**Kick-off: film and tape applicator for flat parts**

We build machines to order, one customer at a time. Sheet fabricators and display assemblers keep asking us for a machine that lays protective film or tape on flat parts and cuts it off. By hand they get bubbles and crooked edges. I expect to sell 20 a year, each for a different mix of parts.

What it has to do:
- Take parts up to 850 x 380 mm, 35 mm thick and 10 kg, and hold them without marking them. Thickness changes between batches, not within one.
- Lay film up to 450 mm wide at up to 500 mm/s. It may overhang the part's long edges.
- Press with an even force, adjustable from 200 to 250 N.
- Start and end the film within 1 mm of where it should be.
- Run rolls up to 15 kg on 76 mm cores. The film comes on a release liner, which must not end up on the floor.

Where it stands:
- Clean indoor workshop, one operator loading by hand from the front at 700 to 900 mm height.
- At most 2.2 m wide, 1.8 m deep and 1.8 m high, everything included except the mains cord.
- At most 400 kg. Customers push it to a new place themselves, on floors that aren't level.
- 220 V single phase from a 16 A socket, and shop air at 6 bar.

Safety: it must not be possible to start a cycle with a hand near the roller or the blade, and a loss of air must not drop anything on the operator.

Cost: no more than EUR 18,000 a machine for material, bought parts and shop hours. Tooling may cost EUR 1,000 in all. Wearing parts must be ones that a customer can order from a catalogue or that we can remake in a day.

Processes and suppliers are open.

# The design

Two things in the memo shape this machine: bare film has to be controlled over a 450 mm width, and the operator needs free access to a part that then has to be under a roller. I start with the second.

**Getting the part under the roller**

The head carries the roll, the liner rewind, the roller and the blade. I estimate it at 53 kg with its carriages, so 68 kg with a full roll. The table should come to about 28 kg, or 38 kg with a part. Moving the head in both directions over a fixed table would mean moving its bridges as well. So I split the motions: the table runs front to back and the head runs left to right. From loading to the middle of the web the table moves 451 mm, which fits in a cabinet 1,300 mm deep.

The head could hang from one bridge at the rear. Its middle would then be 450 mm in front of the rail, and 68 kg at 450 mm twists a single rail with 300 N m. Two bridges, 820 mm apart, carry it from both ends. Only the rear one is driven.

The table top is at 775 mm. To get it that low, its bed lies in a tunnel 720 mm wide between two cabinet bays, electrics on the left and the vacuum blower on the right.

**Bridges and frame**

The cost aim decides here. Welded and machined bridges would be stiffer, but each would need a large milling set-up. I use slotted 6063 profile, sawn and tapped, with 80 x 80 posts. The rear beam is also 80 x 80 and 1,520 mm long. Its section has about 1.44 million mm⁴, so 400 N at mid-span bends it 400 x 1520³ / (48 x 70,000 x 1.44 million) = 0.3 mm. The front beam lies flat, only 40 mm high. It sags about 0.5 mm under the same load if its screws make beam, rail plate and steel rail act as one. The roller is pushed by air, so it follows a few tenths.

The cabinet is welded from 40 x 40 x 1.5 steel tube with laser-cut sheet. Welding pulls it out of true, so nothing precise relies on it: the bed stands on eight pads and the posts on sixteen points, all with peelable shims.

**Two axes, one motor type**

I give the table the same 500 mm/s as the film, which on a 10 mm lead is 3,000 rpm. A 20 mm ball screw with about 17 mm at its root and 830 mm of thread whirls near 4,600 rpm, so a screw works. A 400 W servo with 1.27 N m gives 2π x 1.27 / 0.010 x 0.9, about 715 N. The loaded table needs 190 N for 5 m/s². A preloaded pair of angular contact bearings holds the screw at the motor, and the front bearing floats.

The head travels 1,155 mm between its stops. The same screw at 1,250 mm would whirl near 2,000 rpm, so X gets a toothed belt. The same servo drives it through a 5:1 reducer and a 28-tooth pulley, 140 mm a turn. That gives about 255 N, or 3.7 m/s² with 68 kg. At peak, three times as much, the reducer passes 19 N m. It is rated for 30 and the coupling for 21. If a limit sensor trips at full speed, 765 N stops the head in 11 mm, and I leave 35. Behind that are 20 J shock absorbers against 8.5 J, or 18 J if the motor still pushes with 765 N over their 12 mm stroke.

**Height and pressure**

Part thickness changes only between batches, so a motor for height would be money badly spent. Two handwheels on self-locking 2 mm screws lift the head 40 mm on four 20 mm rods, and clamp collars hold the setting. The price is that both wheels must be turned in step.

The working stroke is a swing. Roller, blade and peel edge sit in one sloping unit on a pivot, pushed down by two 25 mm air cylinders. At 1 to 2 bar they give 98 to 196 N, at a lever up to a tenth longer than the roller's. The unit's weight adds some 70 N, so I expect 170 to 280 N. The rod ends lift at full pressure, and a pilot check in each one's line, on the valve island, keeps the unit up when the air is dumped.

The roller has a 24 mm steel core. Under 250 N it bows 5 x 250 x 480³ / (384 x 210,000 x 16,286) = 0.1 mm. Aluminium would bow three times as much. The silicone on it, 30 mm across, is barrelled by 0.15 mm to even out the nip.

**Bare film between peel edge and roller**

The liner turns back round a nose of 1 mm radius. From there to the roller the film has nothing behind it, and it is cut in that gap. So the anvil is also a vacuum shoe: 42 holes of 1 mm hold the film up while two guided cylinders pull a toothed blade through it into a slot. A foam-faced bar clamps the web first.

The rewind is the film feed. A stepper with a 3:1 belt turns a 55 mm drum through a slip clutch. At 4.2 N m it pulls 50 N of liner on a full 168 mm drum. A powder brake holds the reel back, and an encoder on a 25 mm guide roller measures the web at 0.08 mm a pulse.

The reel sits on a 25 mm spindle held at one end, so that rolls slide on from the front. A full roll tilts it by 150 x 271² / (2 x 210,000 x 19,175), or 1.4 mrad, plus what it gives between its bearings. An outer bearing would cure that but would have to come off at each roll change.

**Holding the part**

Clamps would mark the part or stand in the roller's way. The table is a milled aluminium base with two plenums under a 6 mm top with 286 holes of 1.5 mm. Two pins rise at the front edge for locating.

**Making, wiring, service**

At 20 a year nothing justifies tooling beyond a simple mould for the silicone. Plates are milled from 6061, shafts and rollers turned, sheets laser cut and folded, and the one belt guard printed. Rails, bearings, cylinders, pulleys and drives are catalogue parts. Head cables and the air hose run through a drag chain behind the rear beam. Two 32 mm hoses follow the table inside the tunnel.

The bed, with its rails, screw and motor, and the complete X module are built on a bench, then laid in and aligned. Saddle, cover and table follow once the bed is in. The module's screws go in from below, beside the beam, where a key reaches them with the axis finished. Doors, backs and sides each come off with four screws.

**Check against the memo**

- Part 850 x 380 mm: met. The table is 950 x 430, and the roller reaches both its ends.
- 35 mm thick: met. At full lift the raised roller is 47 mm above the table.
- Holding 10 kg without marks: met in normal moves by calculation, missed in a safety stop, marks to be tested. At 0.12 bar the holes alone pull only 6 N (505 mm² x 0.012). The rest depends on how far the vacuum spreads under the part. At 5 m/s² the part needs 50 N, but friction of 0.2 on 104 N gives only 21 N. So in normal moves the PLC starts and stops the table at 1 m/s², which takes 10 N and adds 0.4 s a move. A safety stop has to stay hard; the part can then slide some 60 mm (0.5² / (2 x 2.1) m) and must be set against the pins again. That stays open: to hold it at 5 m/s², grooves in the table top must spread the vacuum over some 12,700 mm², which is (50 / 0.2 - 98) / 0.012.
- 450 mm film, 15 kg rolls, 76 mm cores: met, with the spindle's tilt as noted. The liner ends up on the drum, but whether a full roll's liner fits between 55 and 168 mm must still be worked out from its length and thickness.
- 500 mm/s: to be tested. Both axes reach it on paper. The rewind's 200 rpm give 576 mm/s on the empty drum, but a stepper has less torque near its top speed.
- 200 to 250 N, evenly: range met by calculation, evenness to be tested.
- Placement within 1 mm: to be tested.
- Loading height: met, 775 mm.
- Floor space and height: met. It takes 1,955 x 1,550 mm with the reel at its end stop, the pendant and the X motor, which stands 200 mm out at the back. It is 1,610 mm high at full lift.
- 400 kg: estimated at 350, to be weighed. On an uneven floor two opposite castors can carry nearly all of it, about 1,720 N each at 350 kg. Castors for 1,500 N would be too weak, so these are rated 2,500 N: the full 400 kg puts 1,960 N on each, and more on one of them if the weight sits off centre. Four screw feet level the machine. The force to push it on 50 mm wheels isn't known yet; if it proves too high, the wheels must be larger.
- Supply: met, 1.4 kW or 6.4 A (under 11 A even at a power factor of 0.6), and air at 6 bar.
- Hands clear at start: missed as drawn. Two buttons on a two-hand relay start the cycle. Each stands in a turned shroud, 36 mm wide inside and 24 mm higher than the cap, that lets a finger in and keeps out an elbow or a knee. But they are 191 mm apart and one hand can span that. ISO 13851 asks for 260 mm between them, so they must move apart, to 300 mm between centres. The machine is also open at the sides, so the buttons protect only the person who presses them. It needs fixed screens at the sides and back and a light curtain across the front, at a distance set by the stopping time. Buttons and pendant must stand outside the curtain, or using them would stop the machine. All this has to be priced and fitted into the 245 mm of width, 250 mm of depth and 50 kg that are left.
- Loss of air: to be tested. The pilot checks should hold the unit up, but not if both tubes tear between them and the cylinders. So they must move from the valve island to the cylinders' rod-end ports.
- EUR 18,000, and EUR 1,000 for tooling: not costed. Profile bridges and the hand-set lift serve it, but bought parts, material, shop hours and the mould must be priced before release.
- Wearing parts: missed for two. Bearings, belts and seals are catalogue items. The toothed blade is bought to order, and the press roller's silicone has to be moulded on anew, so a spare blade and a spare press roller go with each machine. Would you accept that in place of a remake within a day?

The model below doesn't have the grooves in the table top, the pilot checks at the cylinders, the screens and the light curtain yet, nor the new places for buttons and pendant: outside the curtain, with the buttons 300 mm apart. All of these must be in it before I release a machine for building.

design.py (build123d, millimetres) builds the pieces and their assembly, and ends with product, the parts list, where each made piece names the folder of its shop programs. Part 1 of 7:

FILE: design.py
"""Wide-format film and tape applicator: a vacuum table on Y under a laminating head on X."""

import math
from functools import cache

from build123d import *


# ---- Placing: a place's own z points out of the face that it lies on
UP, DOWN, FRONT, REAR, RIGHT, LEFT = (0, 0, 0), (180, 0, 0), (90, 0, 0), (-90, 0, 0), (0, 90, 0), (0, -90, 0)
OVER = (0, 180, 0)


def pm(half, middle=0):
    return (middle - half, middle + half)


def row(pitch, count, middle=0):
    return tuple(middle + pitch * (k - (count - 1) / 2) for k in range(count))


def polar(r, angle, about=(0, 0)):
    return (about[0] + r * math.cos(math.radians(angle)), about[1] + r * math.sin(math.radians(angle)))


def grid(xs, ys, zs, way=UP):
    xs, ys, zs = (v if isinstance(v, tuple) else (v,) for v in (xs, ys, zs))
    return [Location((x, y, z), way) for x in xs for y in ys for z in zs]


def spots(points, z, way=UP):
    return [Location((x, y, z), way) for x, y in points]


def ring(d, z, way=UP, start=45, count=4):
    return spots([polar(d / 2, start + 360 * k / count) for k in range(count)], z, way)


def both(points, z):
    return spots(points, z) + spots(points, -z, OVER)


def upright(x, y, z, turn=0):
    """An upright face that looks to the front, turned to the right by turn."""
    return Location((x, y, z), (90, turn, 0))


def on(hosts, places):
    return [host * place for host in (hosts if isinstance(hosts, list) else [hosts]) for place in places]


def each(places, piece):
    return [place * piece for place in places]


def sunk(places, depth):
    return [place * Pos(0, 0, -depth) for place in places]


# ---- Stock thicknesses and screw standards
T09, T1, T15, T2, T3, T5, T6, T8, T10 = 0.91, 1.21, 1.52, 1.9, 3.04, 4.76, 6.35, 7.94, 9.53
T13, T16, T19, T25, T32, T38, T51 = 12.7, 15.88, 19.05, 25.4, 31.75, 38.1, 50.8
BEND_R = 1.6
LEAD_IN, SEAT_PRESS, SEAT_SLIDE, END_FLOAT = 0.5, 0.015, 0.01, 0.5
EDGE_BREAK = 0.3  # on the cut edges that a hand meets
DOWEL_SLOT, DOWEL_PLAY = 0.6, 0.03  # the second dowel of a pair stands in a slot: between its centres, and its play across
SHIM, THICK_WASHER_T, WASHER_T = 2, 3, 0.8
PITCH = {3: 0.5, 4: 0.7, 5: 0.8, 6: 1, 8: 1.25, 10: 1.5, 12: 1.75, 16: 2}
CORE = {3: 2.5, 4: 3.3, 5: 4.2, 6: 5, 8: 6.8, 10: 8.5, 12: 10.2, 16: 14}
CLEAR = {3: 3.4, 4: 4.5, 5: 5.5, 6: 6.6, 8: 9, 10: 11}
COUNTERBORE = {3: 6.5, 4: 8, 5: 10, 6: 11, 8: 14}
CAP_HEAD = {3: 5.5, 4: 7, 5: 8.5, 6: 10, 8: 13, 10: 16}
BEARING = {688: (8, 10.6, 16, 5), 6001: (12, 17.1, 28, 8), 6002: (15, 20.4, 32, 9), 6003: (17, 22.8, 35, 10), 6004: (20, 27, 42, 12),
           7002: (15, 21, 32, 9)}  # bore, over the inner ring, outside, width
RAIL = {15: (15, 11, 4.5, 7.5, 5.3), 20: (17.5, 14.6, 6, 9.5, 8.5)}  # profile rails: height, waist, hole, counterbore and its depth
RAIL_PITCH = 60
BLOCK15_H, BLOCK20_H, BLOCK20_STEEL = 24, 30, 50.5
BLOCK15_HOLES, BLOCK20_HOLES = grid(pm(15), pm(19), 0), grid(pm(18), pm(16), 0)
SERVO_PILOT, SERVO_PCD, SERVO_FLANGE = 50, 70, 8  # 60 mm servo flange
G18, G34, G1 = 9.73, 26.44, 33.25  # ISO 228 pipe threads
RIVET_NUT_HOLE = 6.1  # M4 blind rivet nut with a reduced head
BUTTON_HOLE = 22.3  # IEC 60947-5-1

# ---- Cabinet
WIDTH, DEPTH, FRAME_Z, FRAME_TOP = 1800, 1300, 100, 692
TUBE, TUBE_WALL, TUBE_R = 40, 1.5, 3
BED_X, TUNNEL, BED_Z = -110, 720, 586
INNER_X, INNER_DEPTH, MID_Y = WIDTH / 2 - TUBE, DEPTH - 2 * TUBE, DEPTH / 2
CORNER_XS, TUNNEL_XS, FACE_YS = pm(INNER_X + TUBE / 2), pm(TUNNEL / 2 + TUBE / 2, BED_X), pm(MID_Y - TUBE / 2, MID_Y)
LOW_RAIL_Z, BED_RAIL_Z, TOP_RAIL_Z = FRAME_Z + TUBE / 2, BED_Z - TUBE / 2, FRAME_TOP - TUBE / 2
LEFT_BAY, RIGHT_BAY = TUNNEL_XS[0] - TUBE / 2 + INNER_X, INNER_X - TUNNEL_XS[1] - TUBE / 2
LEFT_X, RIGHT_X = LEFT_BAY / 2 - INNER_X, INNER_X - RIGHT_BAY / 2
BAY_H, BAY_Z = FRAME_TOP - FRAME_Z - 2 * TUBE, (FRAME_TOP + FRAME_Z) / 2
TUNNEL_H, TUNNEL_Z = BED_Z - FRAME_Z - 2 * TUBE, (BED_Z + FRAME_Z) / 2
CHANNEL_H = FRAME_TOP - TUBE - BED_Z
TIE_RAIL_Y = 740
SET_BACK = 4  # welded sheets lie clear of the tubes' round corners
FLOOR_Z = FRAME_Z + SET_BACK + T09
STRIP_W, DECK = 200, FRAME_TOP + T6
STRIP_X, STRIP_EDGE = (WIDTH - STRIP_W) / 2, WIDTH / 2 - STRIP_W
LEFT_DECK, RIGHT_DECK = LEFT_BAY + TUBE - STRIP_W, RIGHT_BAY + TUBE - STRIP_W
PANEL_GAP, PANEL_LIP, PANEL_CORNER, RELIEF = 2, 16, 50, 2
TAB, TAB_T, TAB_HOLE = 45, T5, 18
LEFT_DOOR, RIGHT_DOOR = upright(LEFT_X, 0, BAY_Z), upright(RIGHT_X, 0, BAY_Z)
LEFT_BACK, RIGHT_BACK, TUNNEL_BACK = upright(LEFT_X, DEPTH, BAY_Z, 180), upright(RIGHT_X, DEPTH, BAY_Z, 180), upright(BED_X, DEPTH, TUNNEL_Z, 180)
SIDES = [upright(-WIDTH / 2, MID_Y, BAY_Z, -90), upright(WIDTH / 2, MID_Y, BAY_Z, 90)]
LEFT_WALL = upright(BED_X - TUNNEL / 2 - SET_BACK - T09, MID_Y, TUNNEL_Z, 90)
RIGHT_WALL = upright(BED_X + TUNNEL / 2 + SET_BACK, MID_Y, TUNNEL_Z, 90)
CHANNEL_WALLS = [Pos(0, 0, BED_Z + CHANNEL_H / 2 - TUNNEL_Z) * wall for wall in (LEFT_WALL, RIGHT_WALL)]


def corners(face, w, h, t=T1):
    return [face * Location((sx * w / 2, sy * h / 2, -t - TAB_T), (0, 0, 90 * k)) for k, (sx, sy) in enumerate([(-1, -1), (1, -1), (1, 1), (-1, 1)])]


PANELS = [(LEFT_DOOR, LEFT_BAY, BAY_H, T1), (RIGHT_DOOR, RIGHT_BAY, BAY_H, T1), (LEFT_BACK, LEFT_BAY, BAY_H, T09), (RIGHT_BACK, RIGHT_BAY, BAY_H, T09),
          (TUNNEL_BACK, TUNNEL, TUNNEL_H, T09), *[(side, INNER_DEPTH, BAY_H, T09) for side in SIDES]]
PANEL_TABS = [tab for panel in PANELS for tab in corners(*panel)]
PANEL_SCREWS = [tab * Pos(TAB_HOLE, TAB_HOLE, TAB_T + panel[3]) for panel in PANELS for tab in corners(*panel)]
OPEN_TABS = corners(upright(BED_X, 0, TUNNEL_Z), TUNNEL, TUNNEL_H)
VENT_Y, VENT_D, VENT_PITCH = -76, 4, 10.5
VENT_SLOT_W = 7  # in the back panels
VENT_ROWS = {0: 19, 16: 17, 36: 13, 56: 9, 76: 5, 96: 1}  # distance from the middle row: holes
ISOLATOR_AT, ISOLATOR_HOLES = (-76, 160), grid(pm(24), pm(24), 0)
START_BUTTONS = [(-215, 181), (-24, 181)]
SHROUD_D, SHROUD_BORE, SHROUD_H, SHROUD_BASE = 45, 36, 40, 3
FAN_AT, FAN_HOLES, FAN_LEAD = (0, 130), grid(pm(52.5), pm(52.5), 0), (50, -36, -25)  # 120 mm fan
BLOWER_FANS, BLOWER_VENT_AT = grid(pm(130), -130, 0), (0, 130)  # cool air goes in low toward the blower and leaves at the top
GLAND_AT = (90, -190)
AIR_INLET_AT, VACUUM_PORT_AT, BED_PORT_AT = (-560, -124), (TIE_RAIL_Y - MID_Y, -165), (530, 7)
AIR_UNIT, AIR_UNIT_HOLES = Pos(-310, 130, T09), grid(pm(22), 60, 0)  # in the tunnel, so that its bowl drains outside the electrics' bay
AIR_PORTS, AIR_PORT_D = [(-420, 130), (510, 130)], 24
FOOT_PLATE, FOOT_SET_BACK, FOOT_AT, CASTOR_AT = 128, 15, (38, 38), (104, 104)  # a castor swivels clear of its raised foot
CASTOR_STEM, CASTOR_W = 12, 30
FOOT_PLATES = [Location((sx * (WIDTH / 2 - FOOT_SET_BACK), MID_Y + sy * (MID_Y - FOOT_SET_BACK), FRAME_Z - T16), (0, 0, 90 * k)) for k, (sx, sy) in enumerate([(-1, -1), (1, -1), (1, 1), (-1, 1)])]
FOOT_NOTCH = 26
LOOM_PORT = (-825, 1090)  # the head's wiring leaves the cabinet here

# ---- Y axis: x from the tunnel's middle, z from the bed plate's top
BED = Pos(BED_X, 0, BED_Z + SHIM + T13)
BED_W, BED_L, END_PLATE_H = TUNNEL - 4, DEPTH - 2 * T10, 114
BED_PLATE_L = BED_L - 2 * T16  # the router that cuts the rail seats takes 1250; a packer at each end makes up the length
BED_BOLT_X, BED_BOLT_YS = 290, row(360, 4, MID_Y)  # the bed lies only on these shimmed pads, and is levelled there
PAD_L, PAD_W = 84, T32
BED_BAR_L, BED_BAR_HOLES, BED_BARS = 600, grid(pm(285) + pm(80), 0, 0, DOWN), grid(0, (880, 950), -T13 - T38)  # under the thrust bearing and the motor
END_SCREW_XS = pm(300) + pm(105)
Y_RAIL_X, Y_RAIL_L, Y_RAIL_HOLES, RAIL_SEAT, RAIL_SEAT_W = 322, 1240, 21, 2, 22
RAIL_SEAT_XS = (10 - Y_RAIL_X - RAIL_SEAT_W / 2, Y_RAIL_X)  # the left rail lies against its seat's shoulder and the right one is set to it
Y_LIMITS, Y_RUN_OUT = (-5, 630), 15  # where the limit sensors trip, and the braking way from there to the buffers
Y_RANGE = (Y_LIMITS[0] - Y_RUN_OUT, Y_LIMITS[1] + Y_RUN_OUT)
Y_RAILS = grid(pm(Y_RAIL_X), MID_Y, -RAIL_SEAT, (0, 0, 90))
COVER_W, COVER_Z, COVER_BAR_XS, COVER_BAR_ZS, COVER_SCREW_YS = 574, 101.5, (-278, -47, 278), (25, 58), row(243, 6)
COVER_BAR_Z, COVER_BAR_WAIST = 15, 30
HOSE_X, HOSE_Y, SLOT_W, SLOT_L, SLOT_Y = 172, 130, 62, 1115, 632
SADDLE_Y, SADDLE_W, SADDLE_L, SADDLE_T, SADDLE_YOKE, SADDLE_BLOCK_Y = 290, 692, 260, 13, 70, 90
SADDLE_Z, SADDLE_BLOCKS = BLOCK20_H - RAIL_SEAT, grid(pm(Y_RAIL_X), pm(SADDLE_BLOCK_Y), 0, (0, 0, 90))
SADDLE = BED * Pos(0, SADDLE_Y, SADDLE_Z)
RISER_L, RISER_LOW_YS, RISER_TOP_YS = 240, pm(40), pm(100)
SCREW_Z, SCREW_Y, SCREW_L, SCREW_LEAD = 5, 900, 830, 10  # 20 x 10 ball screw
BALL_SCREW = BED * upright(0, SCREW_Y, SCREW_Z)
NUT_BRACKET = BED * upright(0, SADDLE_Y - SADDLE_L / 2 + T38, SCREW_Z)
BALL_NUT_HOLES = ring(47, 0)  # DIN 69051 flange
NUT_BRACKET_HOLES = grid(pm(32), SADDLE_Z - SCREW_Z, pm(10, T38 / 2), REAR)
PEDESTAL_BOLT_X, PEDESTAL_TOP, MOTOR_PLATE_TOP, BEARING_CAP_PCD, Y_MOTOR_GAP = 53, 25, 32, 46, 87
PEDESTAL_SLOT_DEPTH = 11
PEDESTAL_DOWEL_X, PEDESTAL_EAR, THRUST_PAIR_L, CAP_GAP = 65, 72, 2 * BEARING[7002][3], 0.2  # the pair stands proud of its seat, so that the cap clamps it
FRONT_PEDESTAL, THRUST_PAIR, FIXED_PEDESTAL, Y_MOTOR = (BALL_SCREW * Pos(0, 0, z) for z in (SCREW_L, -THRUST_PAIR_L, CAP_GAP - THRUST_PAIR_L, -Y_MOTOR_GAP))
BUFFER_D, BUFFER_BODY, BUFFER_STROKE, BUFFER_CAP, BUFFER_L = 14, 67, 12, 8, 22  # shock absorber M14 x 1.5, and how far it stands out of its block
BUFFER_Z, STOP_H, STOP_HOLES = 36, 47, grid(pm(13), 0, 17, REAR)
Y_STOPS = [upright(97, SADDLE_Y - SADDLE_L / 2 + Y_RANGE[0] - BUFFER_L - T25, 0, 180), upright(97, SADDLE_Y - SADDLE_L / 2 + SADDLE_YOKE + Y_RANGE[1] + BUFFER_L + T25, 0)]
SENSOR_T, SENSOR_HOLES, Y_FLAG = 12, grid(pm(9), -3, 0), SADDLE_BLOCK_Y + BLOCK20_STEEL / 2
Y_SENSORS = grid(33 - Y_RAIL_X, (SADDLE_Y - Y_FLAG + Y_LIMITS[0], 215, SADDLE_Y + Y_FLAG + Y_LIMITS[1]), 0, (0, 0, 90))  # limit, home, limit; they see the steel of the blocks

# ---- Vacuum table
TABLE_L, TABLE_W, TABLE_Y, TABLE_Z = 950, 430, 255, 738
BASE_T, TOP_T = 31, 6  # both are faced on each side
TABLE_T = BASE_T + TOP_T
TABLE = Pos(BED_X, TABLE_Y, TABLE_Z)
RISER_H = TABLE_Z - SADDLE.position.Z - SADDLE_T
ZONE_XS, ZONE_L, ZONE_W, ZONE_DEPTH, ZONE_R = pm(231), 432, 380, 24, 12  # two plenums
RIB_YS, RIB_L, RIB_W = pm(45) + pm(105), 404, 8
SEAL_W, SEAL_DEPTH, SEAL_LAND = 4.6, 2.4, 3
SUCTION_XS, SUCTION_YS, SUCTION_D = row(40, 11), row(30, 13), 1.5
TABLE_SCREWS = grid(row(182, 6), pm(206), 0) + grid(pm(465) + (0,), pm(70), 0)
TABLE_BOLTS = grid(pm(Y_RAIL_X), tuple(SADDLE_Y - TABLE_Y + y for y in RISER_TOP_YS), BASE_T - ZONE_DEPTH)
EDGE_HOLE_XS, EDGE_HOLE_Z = row(105, 9), 19
HOSE_TAILS = grid(pm(HOSE_X), HOSE_Y - TABLE_Y, 0, DOWN)
TAIL_L, TAPE_T = 90, 0.2
PIN_BRACKET_L, PIN_BRACKET_W, PIN_CYLINDER_H, PIN_STROKE = 84, 20, 30, 20
PIN_BRACKETS = grid(pm(294), -(TABLE_W + PIN_BRACKET_W) / 2, 1)
PIN_BRACKET_HOLES, PIN_CYLINDER_HOLES = grid(pm(34), -PIN_BRACKET_W / 2, T16 / 2, FRONT), grid(pm(14), 0, 0)

# ---- Bridges
POST, POST_X, FRONT_Y, REAR_Y, FRONT_TOP, REAR_TOP = 80, 800, 360, 1180, 1163, 1266
SLOT_PITCH, SLOT_LIP, SLOT_DEPTH = 40, 4.3, 12.3  # 40 series profile, slot 8
CORES = pm(SLOT_PITCH / 2)
POST_PLATE, POST_PLATE_HOLES, POST_Z = 125, grid(pm(51), pm(51), T16), DECK + SHIM + T16
POST_PLATE_HOLE = 9  # the bridges are set parallel in these holes and levelled on shims
SPARE_DECK_HOLES = grid(row(50, 3, 814), 1080, 0) + grid(row(50, 2, 789), 570, 0)
BEAM_L, BRIDGE_L = 2 * POST_X - POST, 2 * POST_X + POST
FRONT_POSTS = [Location((x, FRONT_Y, POST_Z), (0, 0, 180 * (x < 0))) for x in pm(POST_X)]
REAR_POSTS = [Location((x, REAR_Y, POST_Z), (0, 0, 180 * (x < 0))) for x in pm(POST_X)]
FRONT_BEAM_BOLTS = grid(POST / 2, CORES, FRONT_TOP - POST_Z - SLOT_PITCH / 2, RIGHT)
REAR_BEAM_BOLTS = grid(POST / 2, CORES, pm(SLOT_PITCH / 2, REAR_TOP - POST_Z - POST / 2), RIGHT)
BEAM_BOLT_SUNK, CORE_THREAD = 14, 20
POST_TOP_HOLES, POST_TOP_THREAD = grid(CORES[1], CORES, REAR_TOP - POST_Z), 13
RAIL_PLATE = Pos(0, FRONT_Y, FRONT_TOP)
RAIL_PLATE_HOLES = grid(row(200, 8), CORES, T10)
FRONT_RAIL_L, FRONT_RAIL_HOLES = 1580, 27
END_STOPS, END_STOP_H, END_STOP_HOLES = grid(pm(FRONT_RAIL_L / 2 + T13 / 2 + 1), 0, T10), T25, grid(0, pm(13), 0)

# ---- X axis: a belt module on the rear beam, in the base and hood profiles that are sold by the metre for 120 wide modules
MODULE = Pos(0, REAR_Y, REAR_TOP + T6)
MODULE_XS, MODULE_W, MODULE_H, MODULE_FLOOR, MODULE_WALL, MODULE_WALL_H = (-840, 780), 120, 95, 10, 8, 64
MODULE_L = MODULE_XS[1] - MODULE_XS[0]
HOOD_H, HOOD_WALL = 23, 2.5  # leaves a slot of 8, for which ISO 13857 asks 20 to a hazard; belt and pulleys lie 23 and more inside
HOOD_RELIEF_W, HOOD_RELIEF, HOOD_RELIEF_YS = 8, 5, pm(MODULE_W / 2 - HOOD_WALL)
MODULE_PLATE_HOLES = grid(row(480, 4), CORES, 0)
MODULE_HOLES = grid(row(200, 8, -100) + (750,), pm(MODULE_W / 2 - 5), 0, DOWN)  # beside the beam, where a key reaches them with the axis complete
MODULE_ENDS = [upright(MODULE_XS[0], 0, 0, -90), upright(MODULE_XS[1], 0, 0, 90)]
MODULE_END_HOLES = spots([(-56, 54), (56, 54), (-56, 6), (56, 6)], 0)
HOOD_HOLE_YS = pm(35)
HOOD_HOLES = grid((MODULE_XS[0] - T10 / 2, MODULE_XS[1] + T10 / 2), HOOD_HOLE_YS, MODULE_H)
X_LIMITS, X_RUN_OUT, X_RAIL_L, X_RAIL_HOLES, X_RAIL_Y = (-10, 1075), 35, 1370, 23, -24
X_RANGE = (X_LIMITS[0] - X_RUN_OUT, X_LIMITS[1] + X_RUN_OUT)
X_RAIL = Pos(-80, X_RAIL_Y, MODULE_FLOOR)
BELT_Y, BELT_W, BELT_T, BELT_PITCH, BELT_PLD = 24, 20, 1.7, 5, 0.57  # HTD 5M
X_TEETH, X_RATIO, TAKE_UP, PULLEY_CHEEK_GAP, PULLEY_CHEEK_REACH = 28, 5, 4, 15, 32
PULLEY_XS = (MODULE_XS[0] + PULLEY_CHEEK_REACH, MODULE_XS[1] - PULLEY_CHEEK_REACH - TAKE_UP)
X_PULLEY_R = X_TEETH * BELT_PITCH / 2 / math.pi - BELT_PLD
WING_Z, WING_L, WING_W = MODULE_FLOOR + BLOCK20_H + T25, 180, 150
PULLEY_Z = WING_Z - BELT_T - X_PULLEY_R
DRIVE_PULLEY, IDLER_PULLEY = upright(PULLEY_XS[0], BELT_Y, PULLEY_Z), upright(PULLEY_XS[1], BELT_Y, PULLEY_Z, 180)
PULLEY_CHEEKS = [Pos(0, 0, -PULLEY_CHEEK_GAP - T13), Location((0, 0, PULLEY_CHEEK_GAP + T13), DOWN)]
PULLEY_CHEEK_HOLES = grid(-PULLEY_CHEEK_REACH, pm(20), T13 / 2, LEFT)
BELL = upright(PULLEY_XS[0], MODULE_W / 2, PULLEY_Z, 180)
BELL_L, REDUCER_PILOT, REDUCER_PCD, REDUCER_L = 60, 52, 62, 75
BELL_SUNK, CHEEK_BORE, SPIGOT_D, SPIGOT_T = 18, 22, 48, 4
SHAFT_KEY, KEY_W, KEY_L, KEY_DEPTH = Location((0, 6, -53), REAR), 4, 16, 2.5  # DIN 6885
BELL_KEY_HOLE, BELL_KEY_D, BELL_KEY_DEPTH = Location((13.5, 31, 47), REAR), 8, 19
BELL_HOLES = spots([(12, -36), (-38, -36), (-38, -10)], 0)
REDUCER, X_MOTOR = MODULE * BELL * Location((0, 0, BELL_L), DOWN), MODULE * BELL * Location((0, 0, BELL_L + REDUCER_L), DOWN)
INPUT_SCREW = Location((0, -12, 15 - REDUCER_L), FRONT)
REAR_LIFT_X, FRONT_LIFT_X = -612, -524
WING = MODULE * Pos(REAR_LIFT_X, 0, WING_Z)
WING_BLOCKS, BELT_CLAMP_HOLES = grid(pm(48), X_RAIL_Y, 0), grid(row(40, 3), pm(17.5, BELT_Y), 0)
BELT_CLAMP_L, BELT_CLAMP_W, BELT_CHANNEL = 100, 46, 26
GROOVE_XS, GROOVE_L, GROOVE_W, GROOVE_DEPTH = row(BELT_PITCH, BELT_CLAMP_L // BELT_PITCH), 25, 3.2, 2.2  # ten HTD 5M teeth of each belt end
CARRIAGE_RISER_H, CARRIAGE_RISER_YS, CARRIAGE_RISER_XS = 36, pm((WING_W - T13) / 2), row(70, 3)
X_STOPS = [upright(REAR_LIFT_X - WING_L / 2 + X_RANGE[0] - BUFFER_L - T25, X_RAIL_Y, MODULE_FLOOR, 90), upright(REAR_LIFT_X + WING_L / 2 + X_RANGE[1] + BUFFER_L + T25, X_RAIL_Y, MODULE_FLOOR, -90)]
X_FLAG, X_FLAG_L, X_FLAG_HOLES = Location((35, 68.5, 0), DOWN), 50, grid(pm(15), 0, T3)
X_FLAG_ENDS = pm(X_FLAG_L / 2, REAR_LIFT_X + X_FLAG.position.X)
X_SENSORS = [upright(x, MODULE_W / 2, WING_Z - 14.5, 180) for x in (X_FLAG_ENDS[0] + X_LIMITS[0], X_FLAG_ENDS[1] + 6, X_FLAG_ENDS[1] + X_LIMITS[1])]  # limit, home, limit
CHAIN_Y, CHAIN_W, CHAIN_H, CHAIN_R, CHAIN_PITCH, CHAIN_X, CHAIN_UPPER, CHAIN_LOWER = 1290, 56, 26, 70, 40, 130, 720, 200
CHAIN_END_T, CHAIN_END_REACH = 4, 28
CHAIN_FIXED_HOLES, CHAIN_MOVING_HOLES = grid(12 - CHAIN_LOWER, -CHAIN_R, pm(19), FRONT), grid(-CHAIN_UPPER - CHAIN_END_REACH, CHAIN_R, pm(19), FRONT)
TRAY_L, TRAY_W, TRAY_H, TRAY_X, TRAY_HOLE_XS = 880, 105, 36, 320, row(380, 3)

# ---- Head: x and y as seen from the front, z toward the viewer from the web's middle
WEB_Y, WEB_W, HEAD_HALF, HEAD_PLATE_H, LIFT = 706, 450, 239, 130, 40
HEAD_FACE = HEAD_HALF + T13
FRONT_CARRIAGE_Z, REAR_CARRIAGE_Z = FRONT_TOP + T10 + BLOCK15_H, MODULE.position.Z + WING_Z + T10 + CARRIAGE_RISER_H
HEAD_Z = FRONT_CARRIAGE_Z - LIFT - HEAD_PLATE_H
HEAD = upright(FRONT_LIFT_X, WEB_Y, HEAD_Z)
LIFT_BAR_L, LIFT_BAR_W, ROD_D, ROD_XS, ROD_TOP, ROD_RECESS, FOOT_RECESS, FRONT_ROD_L, REAR_ROD_L = 184, 40, 20, pm(72), 88, 3, 8, 245, 355
LIFT_YS = pm(HEAD_FACE + LIFT_BAR_W / 2, WEB_Y)
FRONT_LIFT, REAR_LIFT = Pos(FRONT_LIFT_X, LIFT_YS[0], FRONT_CARRIAGE_Z + T19), Pos(REAR_LIFT_X, LIFT_YS[1], REAR_CARRIAGE_Z + T19)
LIFTS = [FRONT_LIFT, REAR_LIFT]
FOOT_BARS = [lift * Location((0, 0, ROD_TOP + ROD_RECESS + FOOT_RECESS - rod - T19), (0, 0, turn)) for lift, rod, turn in ((FRONT_LIFT, FRONT_ROD_L, 0), (REAR_LIFT, REAR_ROD_L, 180))]
FOOT_BAR_HOLES = grid(row(48, 3), -LIFT_BAR_W / 2, T19 / 2, FRONT)
# long ball bushes with a ball track at each end, which take the head's tilting moment: outside, length, flange, bolt circle
FRONT_BUSH, REAR_BUSH, BUSH_FLANGE_T = (32, 80, 54, 43), (40, 118, 62, 51), 8
LIFT_NUT_PCD, LIFT_LEAD, BUSH_D, THRUST_T = 32, 2, 14, 1
ROD_GROUND = ROD_D - 0.03
COLLAR_H = 25
ROD_COLLARS = on(FRONT_LIFT, grid(ROD_XS, 0, BUSH_FLANGE_T)) + on(REAR_LIFT, grid(ROD_XS, 0, BUSH_FLANGE_T, (0, 0, 180)))
COLLAR_SCREW = Location((-15.5, -12, COLLAR_H / 2), FRONT)
FRONT_BLOCKS = grid(pm(36), FRONT_Y - LIFT_YS[0], 0)
ISLAND, ISLAND_BASE, ISLAND_HOLES, VALVE_XS = Pos(0, 170, 0), 22, grid(pm(88), pm(12), 0), row(22, 7)
SILENCER = Location((95, -14, ISLAND_BASE / 2), RIGHT)
CHAIN_ARM, CHAIN_ARM_HOLES = Pos(CHAIN_X - CHAIN_UPPER - CHAIN_END_REACH - REAR_LIFT_X, 236, 0), grid(0, pm(10), 0)
CHAIN = upright(CHAIN_X, CHAIN_Y, REAR_CARRIAGE_Z + T19 - CHAIN_END_T - CHAIN_R)
TRAY_TOP = CHAIN.position.Z - CHAIN_R
TRAY = Pos(TRAY_X, REAR_Y + POST / 2, REAR_TOP - SLOT_PITCH / 2)
TIES, TIE_HOLE_XS = spots([(94, 16), (-170, 16), (-130, 70)], 0) + grid(-281, 57, 0, (0, 0, 90)), pm(18)  # the last stands on edge before the reel's upright
TIE_SCREWS = [tuple(hole.position)[:2] for hole in on(TIES, grid(TIE_HOLE_XS, 0, 0))]
GUIDE_ROLLERS, GUIDE_ROLLER_D, LINER_ROD_AT, LINER_ROD_L = [(-268, 105), (-11, 100)], 25, (88, 151), 470
PROBE_AT, PROBE_BRACKET_L, PROBE_HOLES = (-240, 15), 96, grid(0, (21, 39), 0)
PROBE_SEAT = Location((0, -PROBE_BRACKET_L / 2, T10 / 2), FRONT)
FILM_SENSOR_AT, FILM_SENSOR_HOLES = (-265, 167), grid(pm(15), 0, 0)
JOURNAL_L, ENCODER_T, ENCODER_HOLES = 5.5, 7, grid(pm(14), 0, 0)  # the encoder on the first guide roller meters the web

# ---- Spindles
UNWIND_AT, REWIND_AT = (-253, 335), (213, 277)
UNWIND, REWIND = HEAD * Pos(*UNWIND_AT, -HEAD_FACE - T19), HEAD * Pos(*REWIND_AT, -HEAD_FACE - T19)
UNWIND_FEET, REWIND_FEET = grid((-46, -10), (-293, -263), 0), grid(pm(28), (-127, -103), 0)
UPRIGHT_RIB, UPRIGHT_RIB_L, UPRIGHT_RIB_HOLES = Pos(-28, -177, -T51), 262, grid(0, row(76, 4), 0, DOWN)  # behind the reel's upright
SPINDLE_D, TAIL_D, SPINDLE_TAIL, UNWIND_L, REWIND_L, HOUSING_D, HOUSING_L, HOUSING_PCD, TAIL_SCREW_Z = 25, 15, 103, 529, 501, 76, 50, 62, -97
TAIL_SCREW = Location((0, 18, TAIL_SCREW_Z), REAR)
CORE_SEAT_D, CORE_SEAT, CORE_NOSE_D, CORE_NOSE_ANGLE = 75.8, 20, 27, 30  # for a 3 inch card core, 76.2 to 77 inside; the nose lifts a roll that hangs on the spindle
HUB_D, HUB_L, HUB_PCD, HUB_SCREW_Z, DRUM_HUB_T = 49, 25, 65, 15, 15
PLUNGERS = [Rot(0, 0, 90 * k) * Location((CORE_SEAT_D / 2 - 0.5, 0, -CORE_SEAT / 2), RIGHT) for k in range(4)]  # their sprung balls pass the brake's torque to the core
DISC_T, REEL_D, REWIND_D, DRUM_D, DRUM_BORE, DRUM_L, BRAKE_L = 3, 300, 168, 55, 47, 450, 40
CLIP_D, CLIP_L, CLIP_BEND, CLIP_GROOVE, CLIP_GROOVE_D, CLIP_PINCH = 3, 477, 6, 1, 4, 0.2
CLIP_R = DRUM_D / 2 - CLIP_GROOVE + CLIP_D / 2 - CLIP_PINCH
WEB_EDGE, REEL_SET = HEAD_FACE + T19 - WEB_W / 2, 295
REAR_HUB, FRONT_HUB, DRUM_HUB = UNWIND * Location((0, 0, WEB_EDGE), OVER), UNWIND * Location((0, 0, WEB_EDGE + REEL_SET), (0, 0, 125)), REWIND * Pos(0, 0, WEB_EDGE - DISC_T)
ARM_ANGLE, ARM_L, ARM_W, ARM_SLOT = 230, 198.6, 84, 6  # centres for a 550 belt; the motor slides in slots to tension it
REWIND_TEETH, MOTOR_TEETH, REWIND_BELT_W, REWIND_BELT_Z = 45, 15, 15, -20
ARM = REWIND * Location((0, 0, -HOUSING_L), (0, 0, ARM_ANGLE))
REWIND_PULLEY_R, MOTOR_PULLEY_R = (teeth * BELT_PITCH / 2 / math.pi - BELT_PLD for teeth in (REWIND_TEETH, MOTOR_TEETH))
REWIND_MOTOR = ARM * Pos(ARM_L, 0, 0)
STEPPER_L, STEPPER_PILOT, STEPPER_FLAT, STEPPER_HOLES = 65, 36, 3.5, grid(pm(25), pm(25), 0, DOWN)  # 60 mm stepper flange, shaft 8 with a flat
GUARD_H, GUARD_WALL, GUARD_HOLES = 50, 2, grid((70, 140), 0, 0, DOWN)

# ---- Applying unit: x up the web from the press roller, y square to it
SLOPE, PIVOT_AT, UNIT_PIVOT, UNIT_HALF = 60, (-42, 56), (325, 10), 228
UNIT_FACE = UNIT_HALF + T10
UNIT_IN_HEAD = Location((*PIVOT_AT, 0), (0, 0, SLOPE)) * Pos(-UNIT_PIVOT[0], -UNIT_PIVOT[1])
UNIT = HEAD * UNIT_IN_HEAD
PRESS_ROLLER_AT, PRESS_ROLLER_D, PRESS_CORE_D, CROWN = (0, 3), 30, 24, 0.15  # core and crown are sized for an even nip over the web
NOSE_SCREWS, NOSE_DOWELS = [(20, 0), (32, 0)], [(26, -8), (26, 8)]
NOSE_DOWEL_HOLES = spots(NOSE_DOWELS, T8, (0, 0, 90))
NOSE = UNIT * Pos(*PRESS_ROLLER_AT)
BLADE_X, BLADE_T, BLADE_TIP, BLADE_H, BLADE_HOLE_Y, BLADE_HOLE_XS, TOOTH = 41.5, 1.5, -15, 38, -45, row(100, 5), 7
# the anvil is a vacuum shoe: it holds the bare film up from the peel edge, past the blade, to the press roller
ANVIL_X, ANVIL_FACE, ANVIL_SLOT_W, ANVIL_SLOT_DEPTH, ANVIL_SCREWS = 17, PRESS_ROLLER_AT[1] - PRESS_ROLLER_D / 2, 6, 13, [(49, -4), (60, 2)]
ANVIL_SLOT_X, ANVIL_TOP = BLADE_X - BLADE_T / 2, ANVIL_FACE + T19
GALLERY_L, GALLERY_W, GALLERY_DEPTH, SHOE_HOLE_D, SHOE_HOLES = 428, 14, 15, 1, grid(pm(4), row(20, 21), -T19, DOWN)
LID_W, LID_HOLES, EDGE_SENSOR, SHOE_PORT = 21, grid(0, pm(221), 0), Pos(0, 110, T5), Pos(0, 190, T5)
LID = Location((ANVIL_X + LID_W / 2, ANVIL_TOP, 0), REAR)
KNIFE_AT, KNIFE_STROKE, CLAMP_AT, CLAMP_STROKE = (83, -20), 15, (195, 17), 10
# guided cylinders: width, length, thickness, guide rods' place and diameter, gap to the tool plate, its thickness
KNIFE_CYLINDER, CLAMP_CYLINDER = (83, 72, 36, 28, 12, 2 + KNIFE_STROKE, 10), (58, 45, 26, 20, 8, 2, 8)
KNIFE_CYLINDER_HOLES, CLAMP_CYLINDER_HOLES = grid(pm(14), (14, 44), 0), grid(pm(10), (8, 28), 0)
KNIFE_PORTS, CLAMP_PORTS = grid((3, 32), 65, KNIFE_CYLINDER[2]), grid(pm(20), 39, CLAMP_CYLINDER[2])
KNIFE_PLATE_Y, CLAMP_PLATE_Y = -sum(KNIFE_CYLINDER[5:]), -sum(CLAMP_CYLINDER[5:])
KNIFE_PLATE_HOLES = grid(pm(KNIFE_AT[0] - BLADE_X - T13 / 2), KNIFE_PLATE_Y, (10, 26), FRONT)
CLAMP_PLATE_HOLES = grid(pm(7), CLAMP_PLATE_Y, CLAMP_CYLINDER[2] / 2, FRONT)
KNIFE_BAR_Y = KNIFE_AT[1] + KNIFE_PLATE_Y - T13
KNIFE_BAR = UNIT * Location((BLADE_X, KNIFE_BAR_Y, 0), RIGHT)
KNIFE_BAR_HOLES = grid(pm(UNIT_FACE + 10) + pm(UNIT_FACE + 26), 0, T13 / 2, FRONT)
CLAMP_BAR = UNIT * Pos(CLAMP_AT[0], CLAMP_AT[1] + CLAMP_PLATE_Y - T10 / 2)
CLAMP_BAR_HOLES = grid(pm(7), -T10 / 2, pm(UNIT_FACE + CLAMP_CYLINDER[2] / 2), FRONT)
PAD_T = 2
CLAMP_TRAVEL = CLAMP_STROKE - PAD_T  # the pad meets the web before the cylinders bottom
PEEL_AT, PEEL_W, PEEL_HOLES = (50, CLAMP_AT[1] + CLAMP_PLATE_Y - T10 - CLAMP_STROKE), 195, [(120, -T10 / 2), (180, -T10 / 2)]  # carries the film up to the blade
PEEL_R, PEEL_BEVEL = 1, 18  # the liner turns round this polished nose
PEEL_UNDER = polar(PEEL_R, -90 - PEEL_BEVEL, (PEEL_R, -PEEL_R))
PEEL_HEEL = PEEL_UNDER[0] + (T10 + PEEL_UNDER[1]) / math.tan(math.radians(PEEL_BEVEL))
UNIT_ROLLERS, UNIT_ROLLER_D = [(145, -2), (148, -44)], 20
GUIDE_BAR, GUIDE_BAR_HOLES, GUIDE_SHEET_ZS = Location((210, -49, 0), (0, 0, -8)), [(-7, 0), (7, 0)], row(180, 3)
LUG_T, LUG_PIN, LUG_SCREWS, BRUSH_AT = 23, (150, 72), [(150, 17), (150, 44)], (50, 66)
BRUSH_L, BRUSH_ANGLE = 64, 50
PRESS_L, PRESS_ANGLE, PRESS_STROKE, PRESS_Z = 179, 99, 25, UNIT_FACE + LUG_T + 8
ROD_EYE_AT = tuple((UNIT_IN_HEAD * Pos(*LUG_PIN)).position)[:2]
PRESS_PIVOT_AT = polar(PRESS_L, PRESS_ANGLE, ROD_EYE_AT)
PRESSES = on(HEAD, grid(*ROD_EYE_AT, (PRESS_Z, -PRESS_Z), (0, 0, PRESS_ANGLE)))
PRESS_PORTS = grid((86.5, 158.5), 15, 0, REAR)
PRESS_SWITCH, SWITCH_L, SWITCH_W = Pos(138, 16), 22, 8  # the reed switch sees the piston when the unit is up
PRESS_SPACER_L = PRESS_Z - 8.1 - HEAD_FACE

# ---- Pendant and lamp
POLE_AT, POLE_D, POLE_WALL, POLE_PCD, POLE_FLANGE_T, POLE_FLANGE_H, POLE_SEAT = (849, 75), 38, 2, 66, 12, 38, 6
PENDANT_W, PENDANT_H, PENDANT_D, PENDANT_TOP_D, PENDANT_BAND, PENDANT_Z, PENDANT_TURN = 240, 230, 120, 58, 56, 1086, -34
PENDANT = Location((*POLE_AT, PENDANT_Z), (0, 0, PENDANT_TURN))
POLE_PORT, PENDANT_PORT_D = (POLE_AT[0] - 5, POLE_AT[1]), 28
POLE_FLANGES = [Pos(*POLE_AT, DECK), PENDANT * Rot(*OVER)]
POLE_SET_SCREWS = [Location((0, -27, 26), FRONT), Location((27, 0, 26), RIGHT)]
PENDANT_SECTION = [(PENDANT_D / 2, PENDANT_H), (PENDANT_D / 2 - PENDANT_TOP_D, PENDANT_H), (-PENDANT_D / 2, PENDANT_BAND), (-PENDANT_D / 2, 0), (PENDANT_D / 2, 0)]
SCREEN_LEAN = math.degrees(math.atan2(PENDANT_D - PENDANT_TOP_D, PENDANT_H - PENDANT_BAND))
SCREEN = Location((0, -PENDANT_D / 2, PENDANT_BAND), (90 - SCREEN_LEAN, 0, 0)) * Pos(0, 88, 0)
SCREEN_CUT, SCREEN_DEPTH, SCREEN_CLAMPS = (192, 138), 30, [Location((x, 0, 0), (0, 0, 180 * (x < 0))) for x in pm(86)]
PENDANT_BUTTONS = [upright(x, -PENDANT_D / 2, 28) for x in pm(70)]
PENDANT_BACK = upright(0, PENDANT_D / 2, PENDANT_H / 2, 180)
PENDANT_OPENING = (PENDANT_W - 2 * T1, PENDANT_H - 2 * T1)
PENDANT_TABS = corners(PENDANT * PENDANT_BACK, *PENDANT_OPENING)
LAMP_X, LAMP_PCD = 890, 46
LAMP = Pos(LAMP_X, REAR_Y, REAR_TOP)
LAMP_PLATE_HOLES = grid(POST_X + SLOT_PITCH / 2 - LAMP_X, CORES, T5)

# ---- Controls, air and vacuum
BACKPLATE_L, BACKPLATE_H, BACKPLATE_PITCH = 960, 470, 440
BACKPLATE = upright(TUNNEL_XS[0] - TUBE / 2 - T15, MID_Y, TUNNEL_Z, -90)
BACKPLATE_HOLES = grid(row(BACKPLATE_PITCH, 3), pm(BED_RAIL_Z - TUNNEL_Z), 0)
EARTH_Y = 110
EARTH_STUDS = grid(TUNNEL_XS[0] - TUBE / 2, EARTH_Y, (LOW_RAIL_Z, BED_RAIL_Z), LEFT)
DOOR_STUD = LEFT_DOOR * Location((110, 190, -T1), DOWN)
# earth straps of the right door, the left and right backs and the two sides: a stud on the panel and one on the low rail under it
PANEL_STUDS = [face * Location((x, -170, -t), DOWN) for face, x, t in ((RIGHT_DOOR, 0, T1), (LEFT_BACK, -30, T09), (RIGHT_BACK, 0, T09), (SIDES[0], -250, T09), (SIDES[1], -250, T09))]
STRAP_STUDS = [stud * Location((0, BAY_Z - 170 - LOW_RAIL_Z, TUBE - t), (0, 0, 180)) for stud, t in zip(PANEL_STUDS, (T1, T09, T09, T09, T09))]
MAINS_PLUG = Pos(LEFT_X - GLAND_AT[0], DEPTH + 140, 0)
TIE_BLOCKS = grid(-POST_X - POST / 2, pm(SLOT_PITCH / 2, REAR_Y), (960, 1130), LEFT) + grid((-700, -360, 200, 700), REAR_Y + POST / 2, REAR_TOP - 1.5 * SLOT_PITCH, REAR)
DIN_L, DIN_RAILS, DUCTS, LONG_HOLES = 480, grid(120, pm(100), 0), grid(120, (0, 190), 0), grid(pm(230), 0, 0)  # EN 60715 rail, 35 x 7.5
DRIVES, DRIVE_HOLES = grid((-230, -320), 100, 0), grid(0, pm(82), 0)
MAINS_FILTER, FILTER_HOLES = Pos(-280, -110, 0), grid(pm(48), 0, 0)
STEPPER_DRIVE, STEPPER_DRIVE_HOLES = Pos(-400, 100, 0), grid(0, pm(56), 0)
GEAR_FEET = on(DRIVES, DRIVE_HOLES) + on(MAINS_FILTER, FILTER_HOLES) + on(STEPPER_DRIVE, STEPPER_DRIVE_HOLES)
GEAR_HOLES = on(DIN_RAILS + DUCTS, LONG_HOLES) + GEAR_FEET
BLOWER_AT, BLOWER_FOOT_XS, BLOWER_FOOT_YS, MOUNT_H = (40, 130), pm(95), (-30, 80), 20
BLOWER_FEET = grid(BLOWER_FOOT_XS, BLOWER_FOOT_YS, 0)
RIGHT_FLOOR = Pos(RIGHT_X, MID_Y, FLOOR_Z - T09)
BLOWER = RIGHT_FLOOR * Location((*BLOWER_AT, T09 + T6 + MOUNT_H), (0, 0, 90))
BLOWER_INLET = Location((TIE_RAIL_Y - MID_Y - BLOWER_AT[1], 130, TUNNEL_Z + VACUUM_PORT_AT[1] - FLOOR_Z - T6 - MOUNT_H), REAR)
MANIFOLD = Pos(0, TIE_RAIL_Y, TUNNEL_Z + VACUUM_PORT_AT[1])
MANIFOLD_XS, MANIFOLD_END, PIPE_D, BRANCH_L, BRANCH_H, VACUUM_VALVE_L = (-288, -17), 225, 32, 50, 45, 150
PIPE_CLIP_XS, PIPE_CLIP_HOLES = (-130, 150), grid(pm(17), 0, 0)
# on the DIN rails: rail, places along it, and width, height and depth
DIN_GEAR = {"Breaker": (0, 190, (36, 84, 72)), "Contactor": (0, (140, 90), (45, 78, 86)), "Blower starter": (0, 40, (45, 110, 90)),
            "Safety relay": (0, 0, (23, 100, 112)), "Power supply": (0, -55, (63, 125, 113)), "Brake controller": (0, -140, (72, 90, 60)), "PLC": (1, -130, (150, 90, 84)),
            "Relay block": (1, 10, (100, 80, 62)), "Terminal row": (1, 140, (140, 58, 46)), "Two-hand relay": (0, 222, (23, 100, 112))}


def din_places(name):
    rail, xs, _ = DIN_GEAR[name]
    return on(BACKPLATE * DIN_RAILS[rail], grid(xs, 0, 0))


# ---- Features
ON_FACE, IN_FACE = (Align.CENTER, Align.CENTER, Align.MIN), (Align.CENTER, Align.CENTER, Align.MAX)
CUT = Mode.SUBTRACT


def block(xs, ys, zs, mode=Mode.ADD):
    with Locations((sum(xs) / 2, sum(ys) / 2, sum(zs) / 2)):
        Box(xs[1] - xs[0], ys[1] - ys[0], zs[1] - zs[0], mode=mode)


def boss(places, d, height):
    with Locations(*places):
        Cylinder(d / 2, height, align=ON_FACE)


def drill(places, d, depth):
    with Locations(*places):
        Cylinder(d / 2, depth, align=IN_FACE, mode=CUT)


def pierce(places, d):
    """Holes right through a plate, square to it."""
    with Locations(*[(place.position.X, place.position.Y) for place in places]):
        Cylinder(d / 2, 200, mode=CUT)


def tap(places, m, depth):
    """Blind tapped holes, drilled three pitches deeper."""
    drill(places, m, depth)
    drill(places, CORE[m], depth + 3 * PITCH[m])


def counterbore(places, m, depth, head):
    drill(places, CLEAR[m], depth)
    drill(places, COUNTERBORE[m], head)


def countersink(places, m, depth):
    drill(places, CLEAR[m], depth)
    with Locations(*places):
        Cone(m / 2, 1.12 * m, 0.62 * m, align=IN_FACE, mode=CUT)


def seat(places, d, depth):
    """A bore with a lead-in."""
    drill(places, d, depth)
    with Locations(*places):
        Cone(d / 2 - LEAD_IN, d / 2 + LEAD_IN, 2 * LEAD_IN, align=IN_FACE, mode=CUT)


def dowel_pair(places, d, depth, slot_depth):
    """A reamed hole, and a slot that points at it and takes up the scatter of the dowels' distance."""
    drill(places[:1], d, depth)
    with BuildSketch(mode=Mode.PRIVATE) as slot:
        SlotCenterToCenter(DOWEL_SLOT, d + DOWEL_PLAY)
    extrude(places[1] * slot.sketch, -slot_depth, mode=CUT)


def upper_face(body):
    return body.faces().sort_by(Axis.Z)[-1]


def lower_face(body):
    return body.faces().sort_by(Axis.Z)[0]


def rims(face, width):
    """The edges round a face's holes or slots of one width."""
    return [edge for wire in face.inner_wires() if abs(sorted(wire.bounding_box().size)[1] - width) < 0.01 for edge in wire.edges()]


def outline(points, r=0):
    with BuildSketch(mode=Mode.PRIVATE) as shape:
        area = sum(a[0] * b[1] - a[1] * b[0] for a, b in zip(points, points[1:] + points[:1]))
        Polygon(*(points if area > 0 else points[::-1]), align=None)
        if r:
            fillet(shape.vertices(), r)
    return shape.sketch


def oblong(xs, ys, r=0):
    return outline([(xs[0], ys[0]), (xs[1], ys[0]), (xs[1], ys[1]), (xs[0], ys[1])], r)


def mirrored(half):
    return half + [(-x, y) for x, y in reversed(half)]


def half_section(points):
    """A turned outline from (diameter, z)."""
    return Plane.XZ * outline([(d / 2, z) for d, z in points])


def shaft_section(start, steps, bore=0, edge=LEAD_IN):
    """A stepped shaft or sleeve from (diameter, z where it ends), chamfered at both ends."""
    points, z = [], start
    for d, end in steps:
        points, z = points + [(d, z), (d, end)], end
    first, last = steps[0][0], steps[-1][0]
    outside = [(first - 2 * edge, start), (first, start + edge), *points[1:-1], (last, z - edge), (last - 2 * edge, z)]
    inside = [(bore + 2 * edge, z), (bore, z - edge), (bore, start + edge), (bore + 2 * edge, start)] if bore else [(0, z), (0, start)]
    return half_section(outside + inside)


def folded(path, t, radius=BEND_R):
    """The section of a sheet that lies to the left of a path, with its bend radii."""
    path = [Vector(*p) for p in path]
    lefts = [Vector(0, 0, 1).cross((b - a).normalized()) for a, b in zip(path, path[1:])]
    inner = [p + (a + b) * (t / (1 + a.dot(b))) for p, a, b in zip(path, lefts[:1] + lefts, lefts + lefts[-1:])]
    with BuildSketch(mode=Mode.PRIVATE) as section:
        add(outline([(p.X, p.Y) for p in path + inner[::-1]]))
        for p, q, a, b in zip(path[1:], inner[1:], lefts, lefts[1:]):
            for corner, r in zip((p, q) if a.cross(b).Z > 0 else (q, p), (radius + t, radius)):
                fillet(section.vertices().sort_by_distance(corner)[0], r)
    return section.sketch


# ---- Cabinet
def frame_tube(length, mitred=False):
    with BuildPart() as tube:
        with BuildSketch():
            RectangleRounded(TUBE, TUBE, TUBE_R)
            RectangleRounded(TUBE - 2 * TUBE_WALL, TUBE - 2 * TUBE_WALL, TUBE_R - TUBE_WALL, mode=CUT)
        extrude(amount=length + TUBE * mitred)
        if mitred:
            split(bisect_by=Plane((0, 0, length), z_dir=(-1, 0, 1)), keep=Keep.BOTTOM)
    return tube.part


def make_corner_leg():
    return frame_tube(FRAME_TOP - FRAME_Z)


def make_tunnel_leg():
    return frame_tube(BAY_H + TUBE / 2, mitred=True)


def make_long_rail():
    return frame_tube(2 * INNER_X)

def make_left_top_rail():
    return frame_tube(LEFT_BAY + TUBE / 2, mitred=True)


def make_right_top_rail():
    return frame_tube(RIGHT_BAY + TUBE / 2, mitred=True)


def make_depth_rail():
    return frame_tube(INNER_DEPTH)


def make_backplate_rail():
    with BuildPart() as rail:
        add(frame_tube(INNER_DEPTH))
        seat(grid(-TUBE / 2, 0, row(BACKPLATE_PITCH, 3, INNER_DEPTH / 2), LEFT), RIVET_NUT_HOLE, TUBE_WALL)
    return rail.part


def make_cross_rail():
    return frame_tube(TUNNEL)


def make_tie_rail():
    with BuildPart() as rail:
        add(frame_tube(TUNNEL))
        seat(on(grid(-TUBE / 2, 0, tuple(x - BED_X + TUNNEL / 2 for x in PIPE_CLIP_XS), LEFT), PIPE_CLIP_HOLES), RIVET_NUT_HOLE, TUBE_WALL)
    return rail.part


def make_corner_tab():
    with BuildPart() as tab:
        extrude(outline([(0, 0), (TAB, 0), (TAB, 3), (3, TAB), (0, TAB)]), TAB_T)
        pierce(grid(TAB_HOLE, TAB_HOLE, 0), 5)
    return tab.part


def make_foot_plate():
    with BuildPart() as plate:
        extrude(outline([(0, 0), (85, 0), (FOOT_PLATE, 106), (106, FOOT_PLATE), (0, 85)], 6), T16)
        pierce(grid(*FOOT_AT, 0), 16)
        pierce(grid(*CASTOR_AT, 0), CASTOR_STEM)
    return plate.part


def make_bed_pad():
    with BuildPart() as pad:
        block((0, PAD_L), pm(PAD_W / 2), (0, T13))
        pierce(grid(TUNNEL / 2 - BED_BOLT_X, 0, 0), 8)
    return pad.part


def deck_strip():
    with BuildPart() as strip:
        extrude(oblong(pm(STRIP_W / 2), pm(MID_Y), TUBE_R), T6)
        chamfer(upper_face(strip).edges() + lower_face(strip).edges(), EDGE_BREAK)
        pierce(on(grid(0, (FRONT_Y - MID_Y, REAR_Y - MID_Y), 0), POST_PLATE_HOLES), 6)
    return strip.part


def make_left_strip():
    with BuildPart() as strip:
        add(deck_strip())
        pierce(grid(LOOM_PORT[0] + STRIP_X, LOOM_PORT[1] - MID_Y, 0), 44)
    return strip.part


def make_right_strip():
    pole = Pos(POLE_AT[0] - STRIP_X, POLE_AT[1] - MID_Y)
    with BuildPart() as strip:
        add(deck_strip())
        pierce([Pos(POLE_PORT[0] - STRIP_X, POLE_PORT[1] - MID_Y)], 18)
        pierce(on(pole, ring(POLE_PCD, 0)), 6)
        pierce(on(Pos(-STRIP_X, -MID_Y), SPARE_DECK_HOLES), CLEAR[6])
    return strip.part


def tray_panel(w, h, t=T1):
    """A panel whose face is z = 0, with a lip folded back along each edge."""
    bend = BEND_R + t
    with BuildPart() as panel:
        block(pm(w / 2), pm(h / 2), (-t, 0))
        for k, (reach, along) in enumerate([(w / 2, h / 2 - PANEL_CORNER), (h / 2, w / 2 - PANEL_CORNER)] * 2):
            extrude(Rot(0, 0, 90 * k) * oblong((reach - bend - 1, reach), pm(along + RELIEF)), -t, mode=CUT)
            extrude(Rot(0, 0, 90 * k) * (Plane.XZ * folded([(reach, -PANEL_LIP), (reach, 0), (reach - bend - 1, 0)], t)), along, both=True)
    return panel.part


def screwed_panel(w, h, t=T1):
    with BuildPart() as panel:
        add(tray_panel(w - 2 * PANEL_GAP, h - 2 * PANEL_GAP, t))
        chamfer([e for e in upper_face(panel).edges() if abs(e.length - PANEL_CORNER + RELIEF) < 0.01], EDGE_BREAK)  # the corners, between the lips
        pierce(grid(pm(w / 2 - TAB_HOLE), pm(h / 2 - TAB_HOLE), 0), 6)
    return panel.part


def vent_diamond(y):
    return [Pos(x, y + dy) for rise, count in VENT_ROWS.items() for dy in sorted({-rise, rise}) for x in row(VENT_PITCH, count)]


def make_left_door():
    with BuildPart() as door:
        add(screwed_panel(LEFT_BAY, BAY_H))
        pierce(vent_diamond(VENT_Y), VENT_D)
        chamfer(rims(upper_face(door), VENT_D), EDGE_BREAK)
        pierce([Pos(*ISOLATOR_AT)], 12)
        pierce(on(Pos(*ISOLATOR_AT), ISOLATOR_HOLES), CLEAR[4])
    return door.part


def make_right_door():
    with BuildPart() as door:
        add(screwed_panel(RIGHT_BAY, BAY_H))
        pierce(spots(START_BUTTONS, 0), BUTTON_HOLE)
    return door.part


def make_button_shroud():  # clamped under a start button's bezel; it lets a finger in, but no elbow or knee
    with BuildPart() as shroud:
        revolve(shaft_section(0, [(SHROUD_D, SHROUD_H)]), Axis.Z)
        seat(grid(0, 0, SHROUD_H), SHROUD_BORE, SHROUD_H - SHROUD_BASE)
        pierce([Pos()], BUTTON_HOLE)
    return shroud.part


def fan_grilles(*places):
    with BuildSketch() as grilles:
        with Locations(*places), GridLocations(1, 12, 1, 8):
            SlotOverall(88, VENT_SLOT_W)
    return grilles.sketch


def make_left_back():
    with BuildPart() as panel:
        add(screwed_panel(LEFT_BAY, BAY_H, T09))
        extrude(fan_grilles(FAN_AT), -T09, mode=CUT)
        chamfer(rims(upper_face(panel), VENT_SLOT_W), EDGE_BREAK)
        pierce(on(Pos(*FAN_AT), FAN_HOLES), CLEAR[4])
        pierce([Pos(*GLAND_AT)], 20.5)
    return panel.part


def make_right_back():  # two fans carry off the blower's heat and exhaust
    with BuildPart() as panel:
        add(screwed_panel(RIGHT_BAY, BAY_H, T09))
        with BuildSketch():
            with Locations(BLOWER_VENT_AT), GridLocations(120, 14, 2, 12):
                SlotOverall(100, VENT_SLOT_W)
        extrude(amount=-T09, mode=CUT)
        extrude(fan_grilles(*BLOWER_FANS), -T09, mode=CUT)
        chamfer(rims(upper_face(panel), VENT_SLOT_W), EDGE_BREAK)
        pierce(on(BLOWER_FANS, FAN_HOLES), CLEAR[4])
    return panel.part


def make_tunnel_back():
    return screwed_panel(TUNNEL, TUNNEL_H, T09)
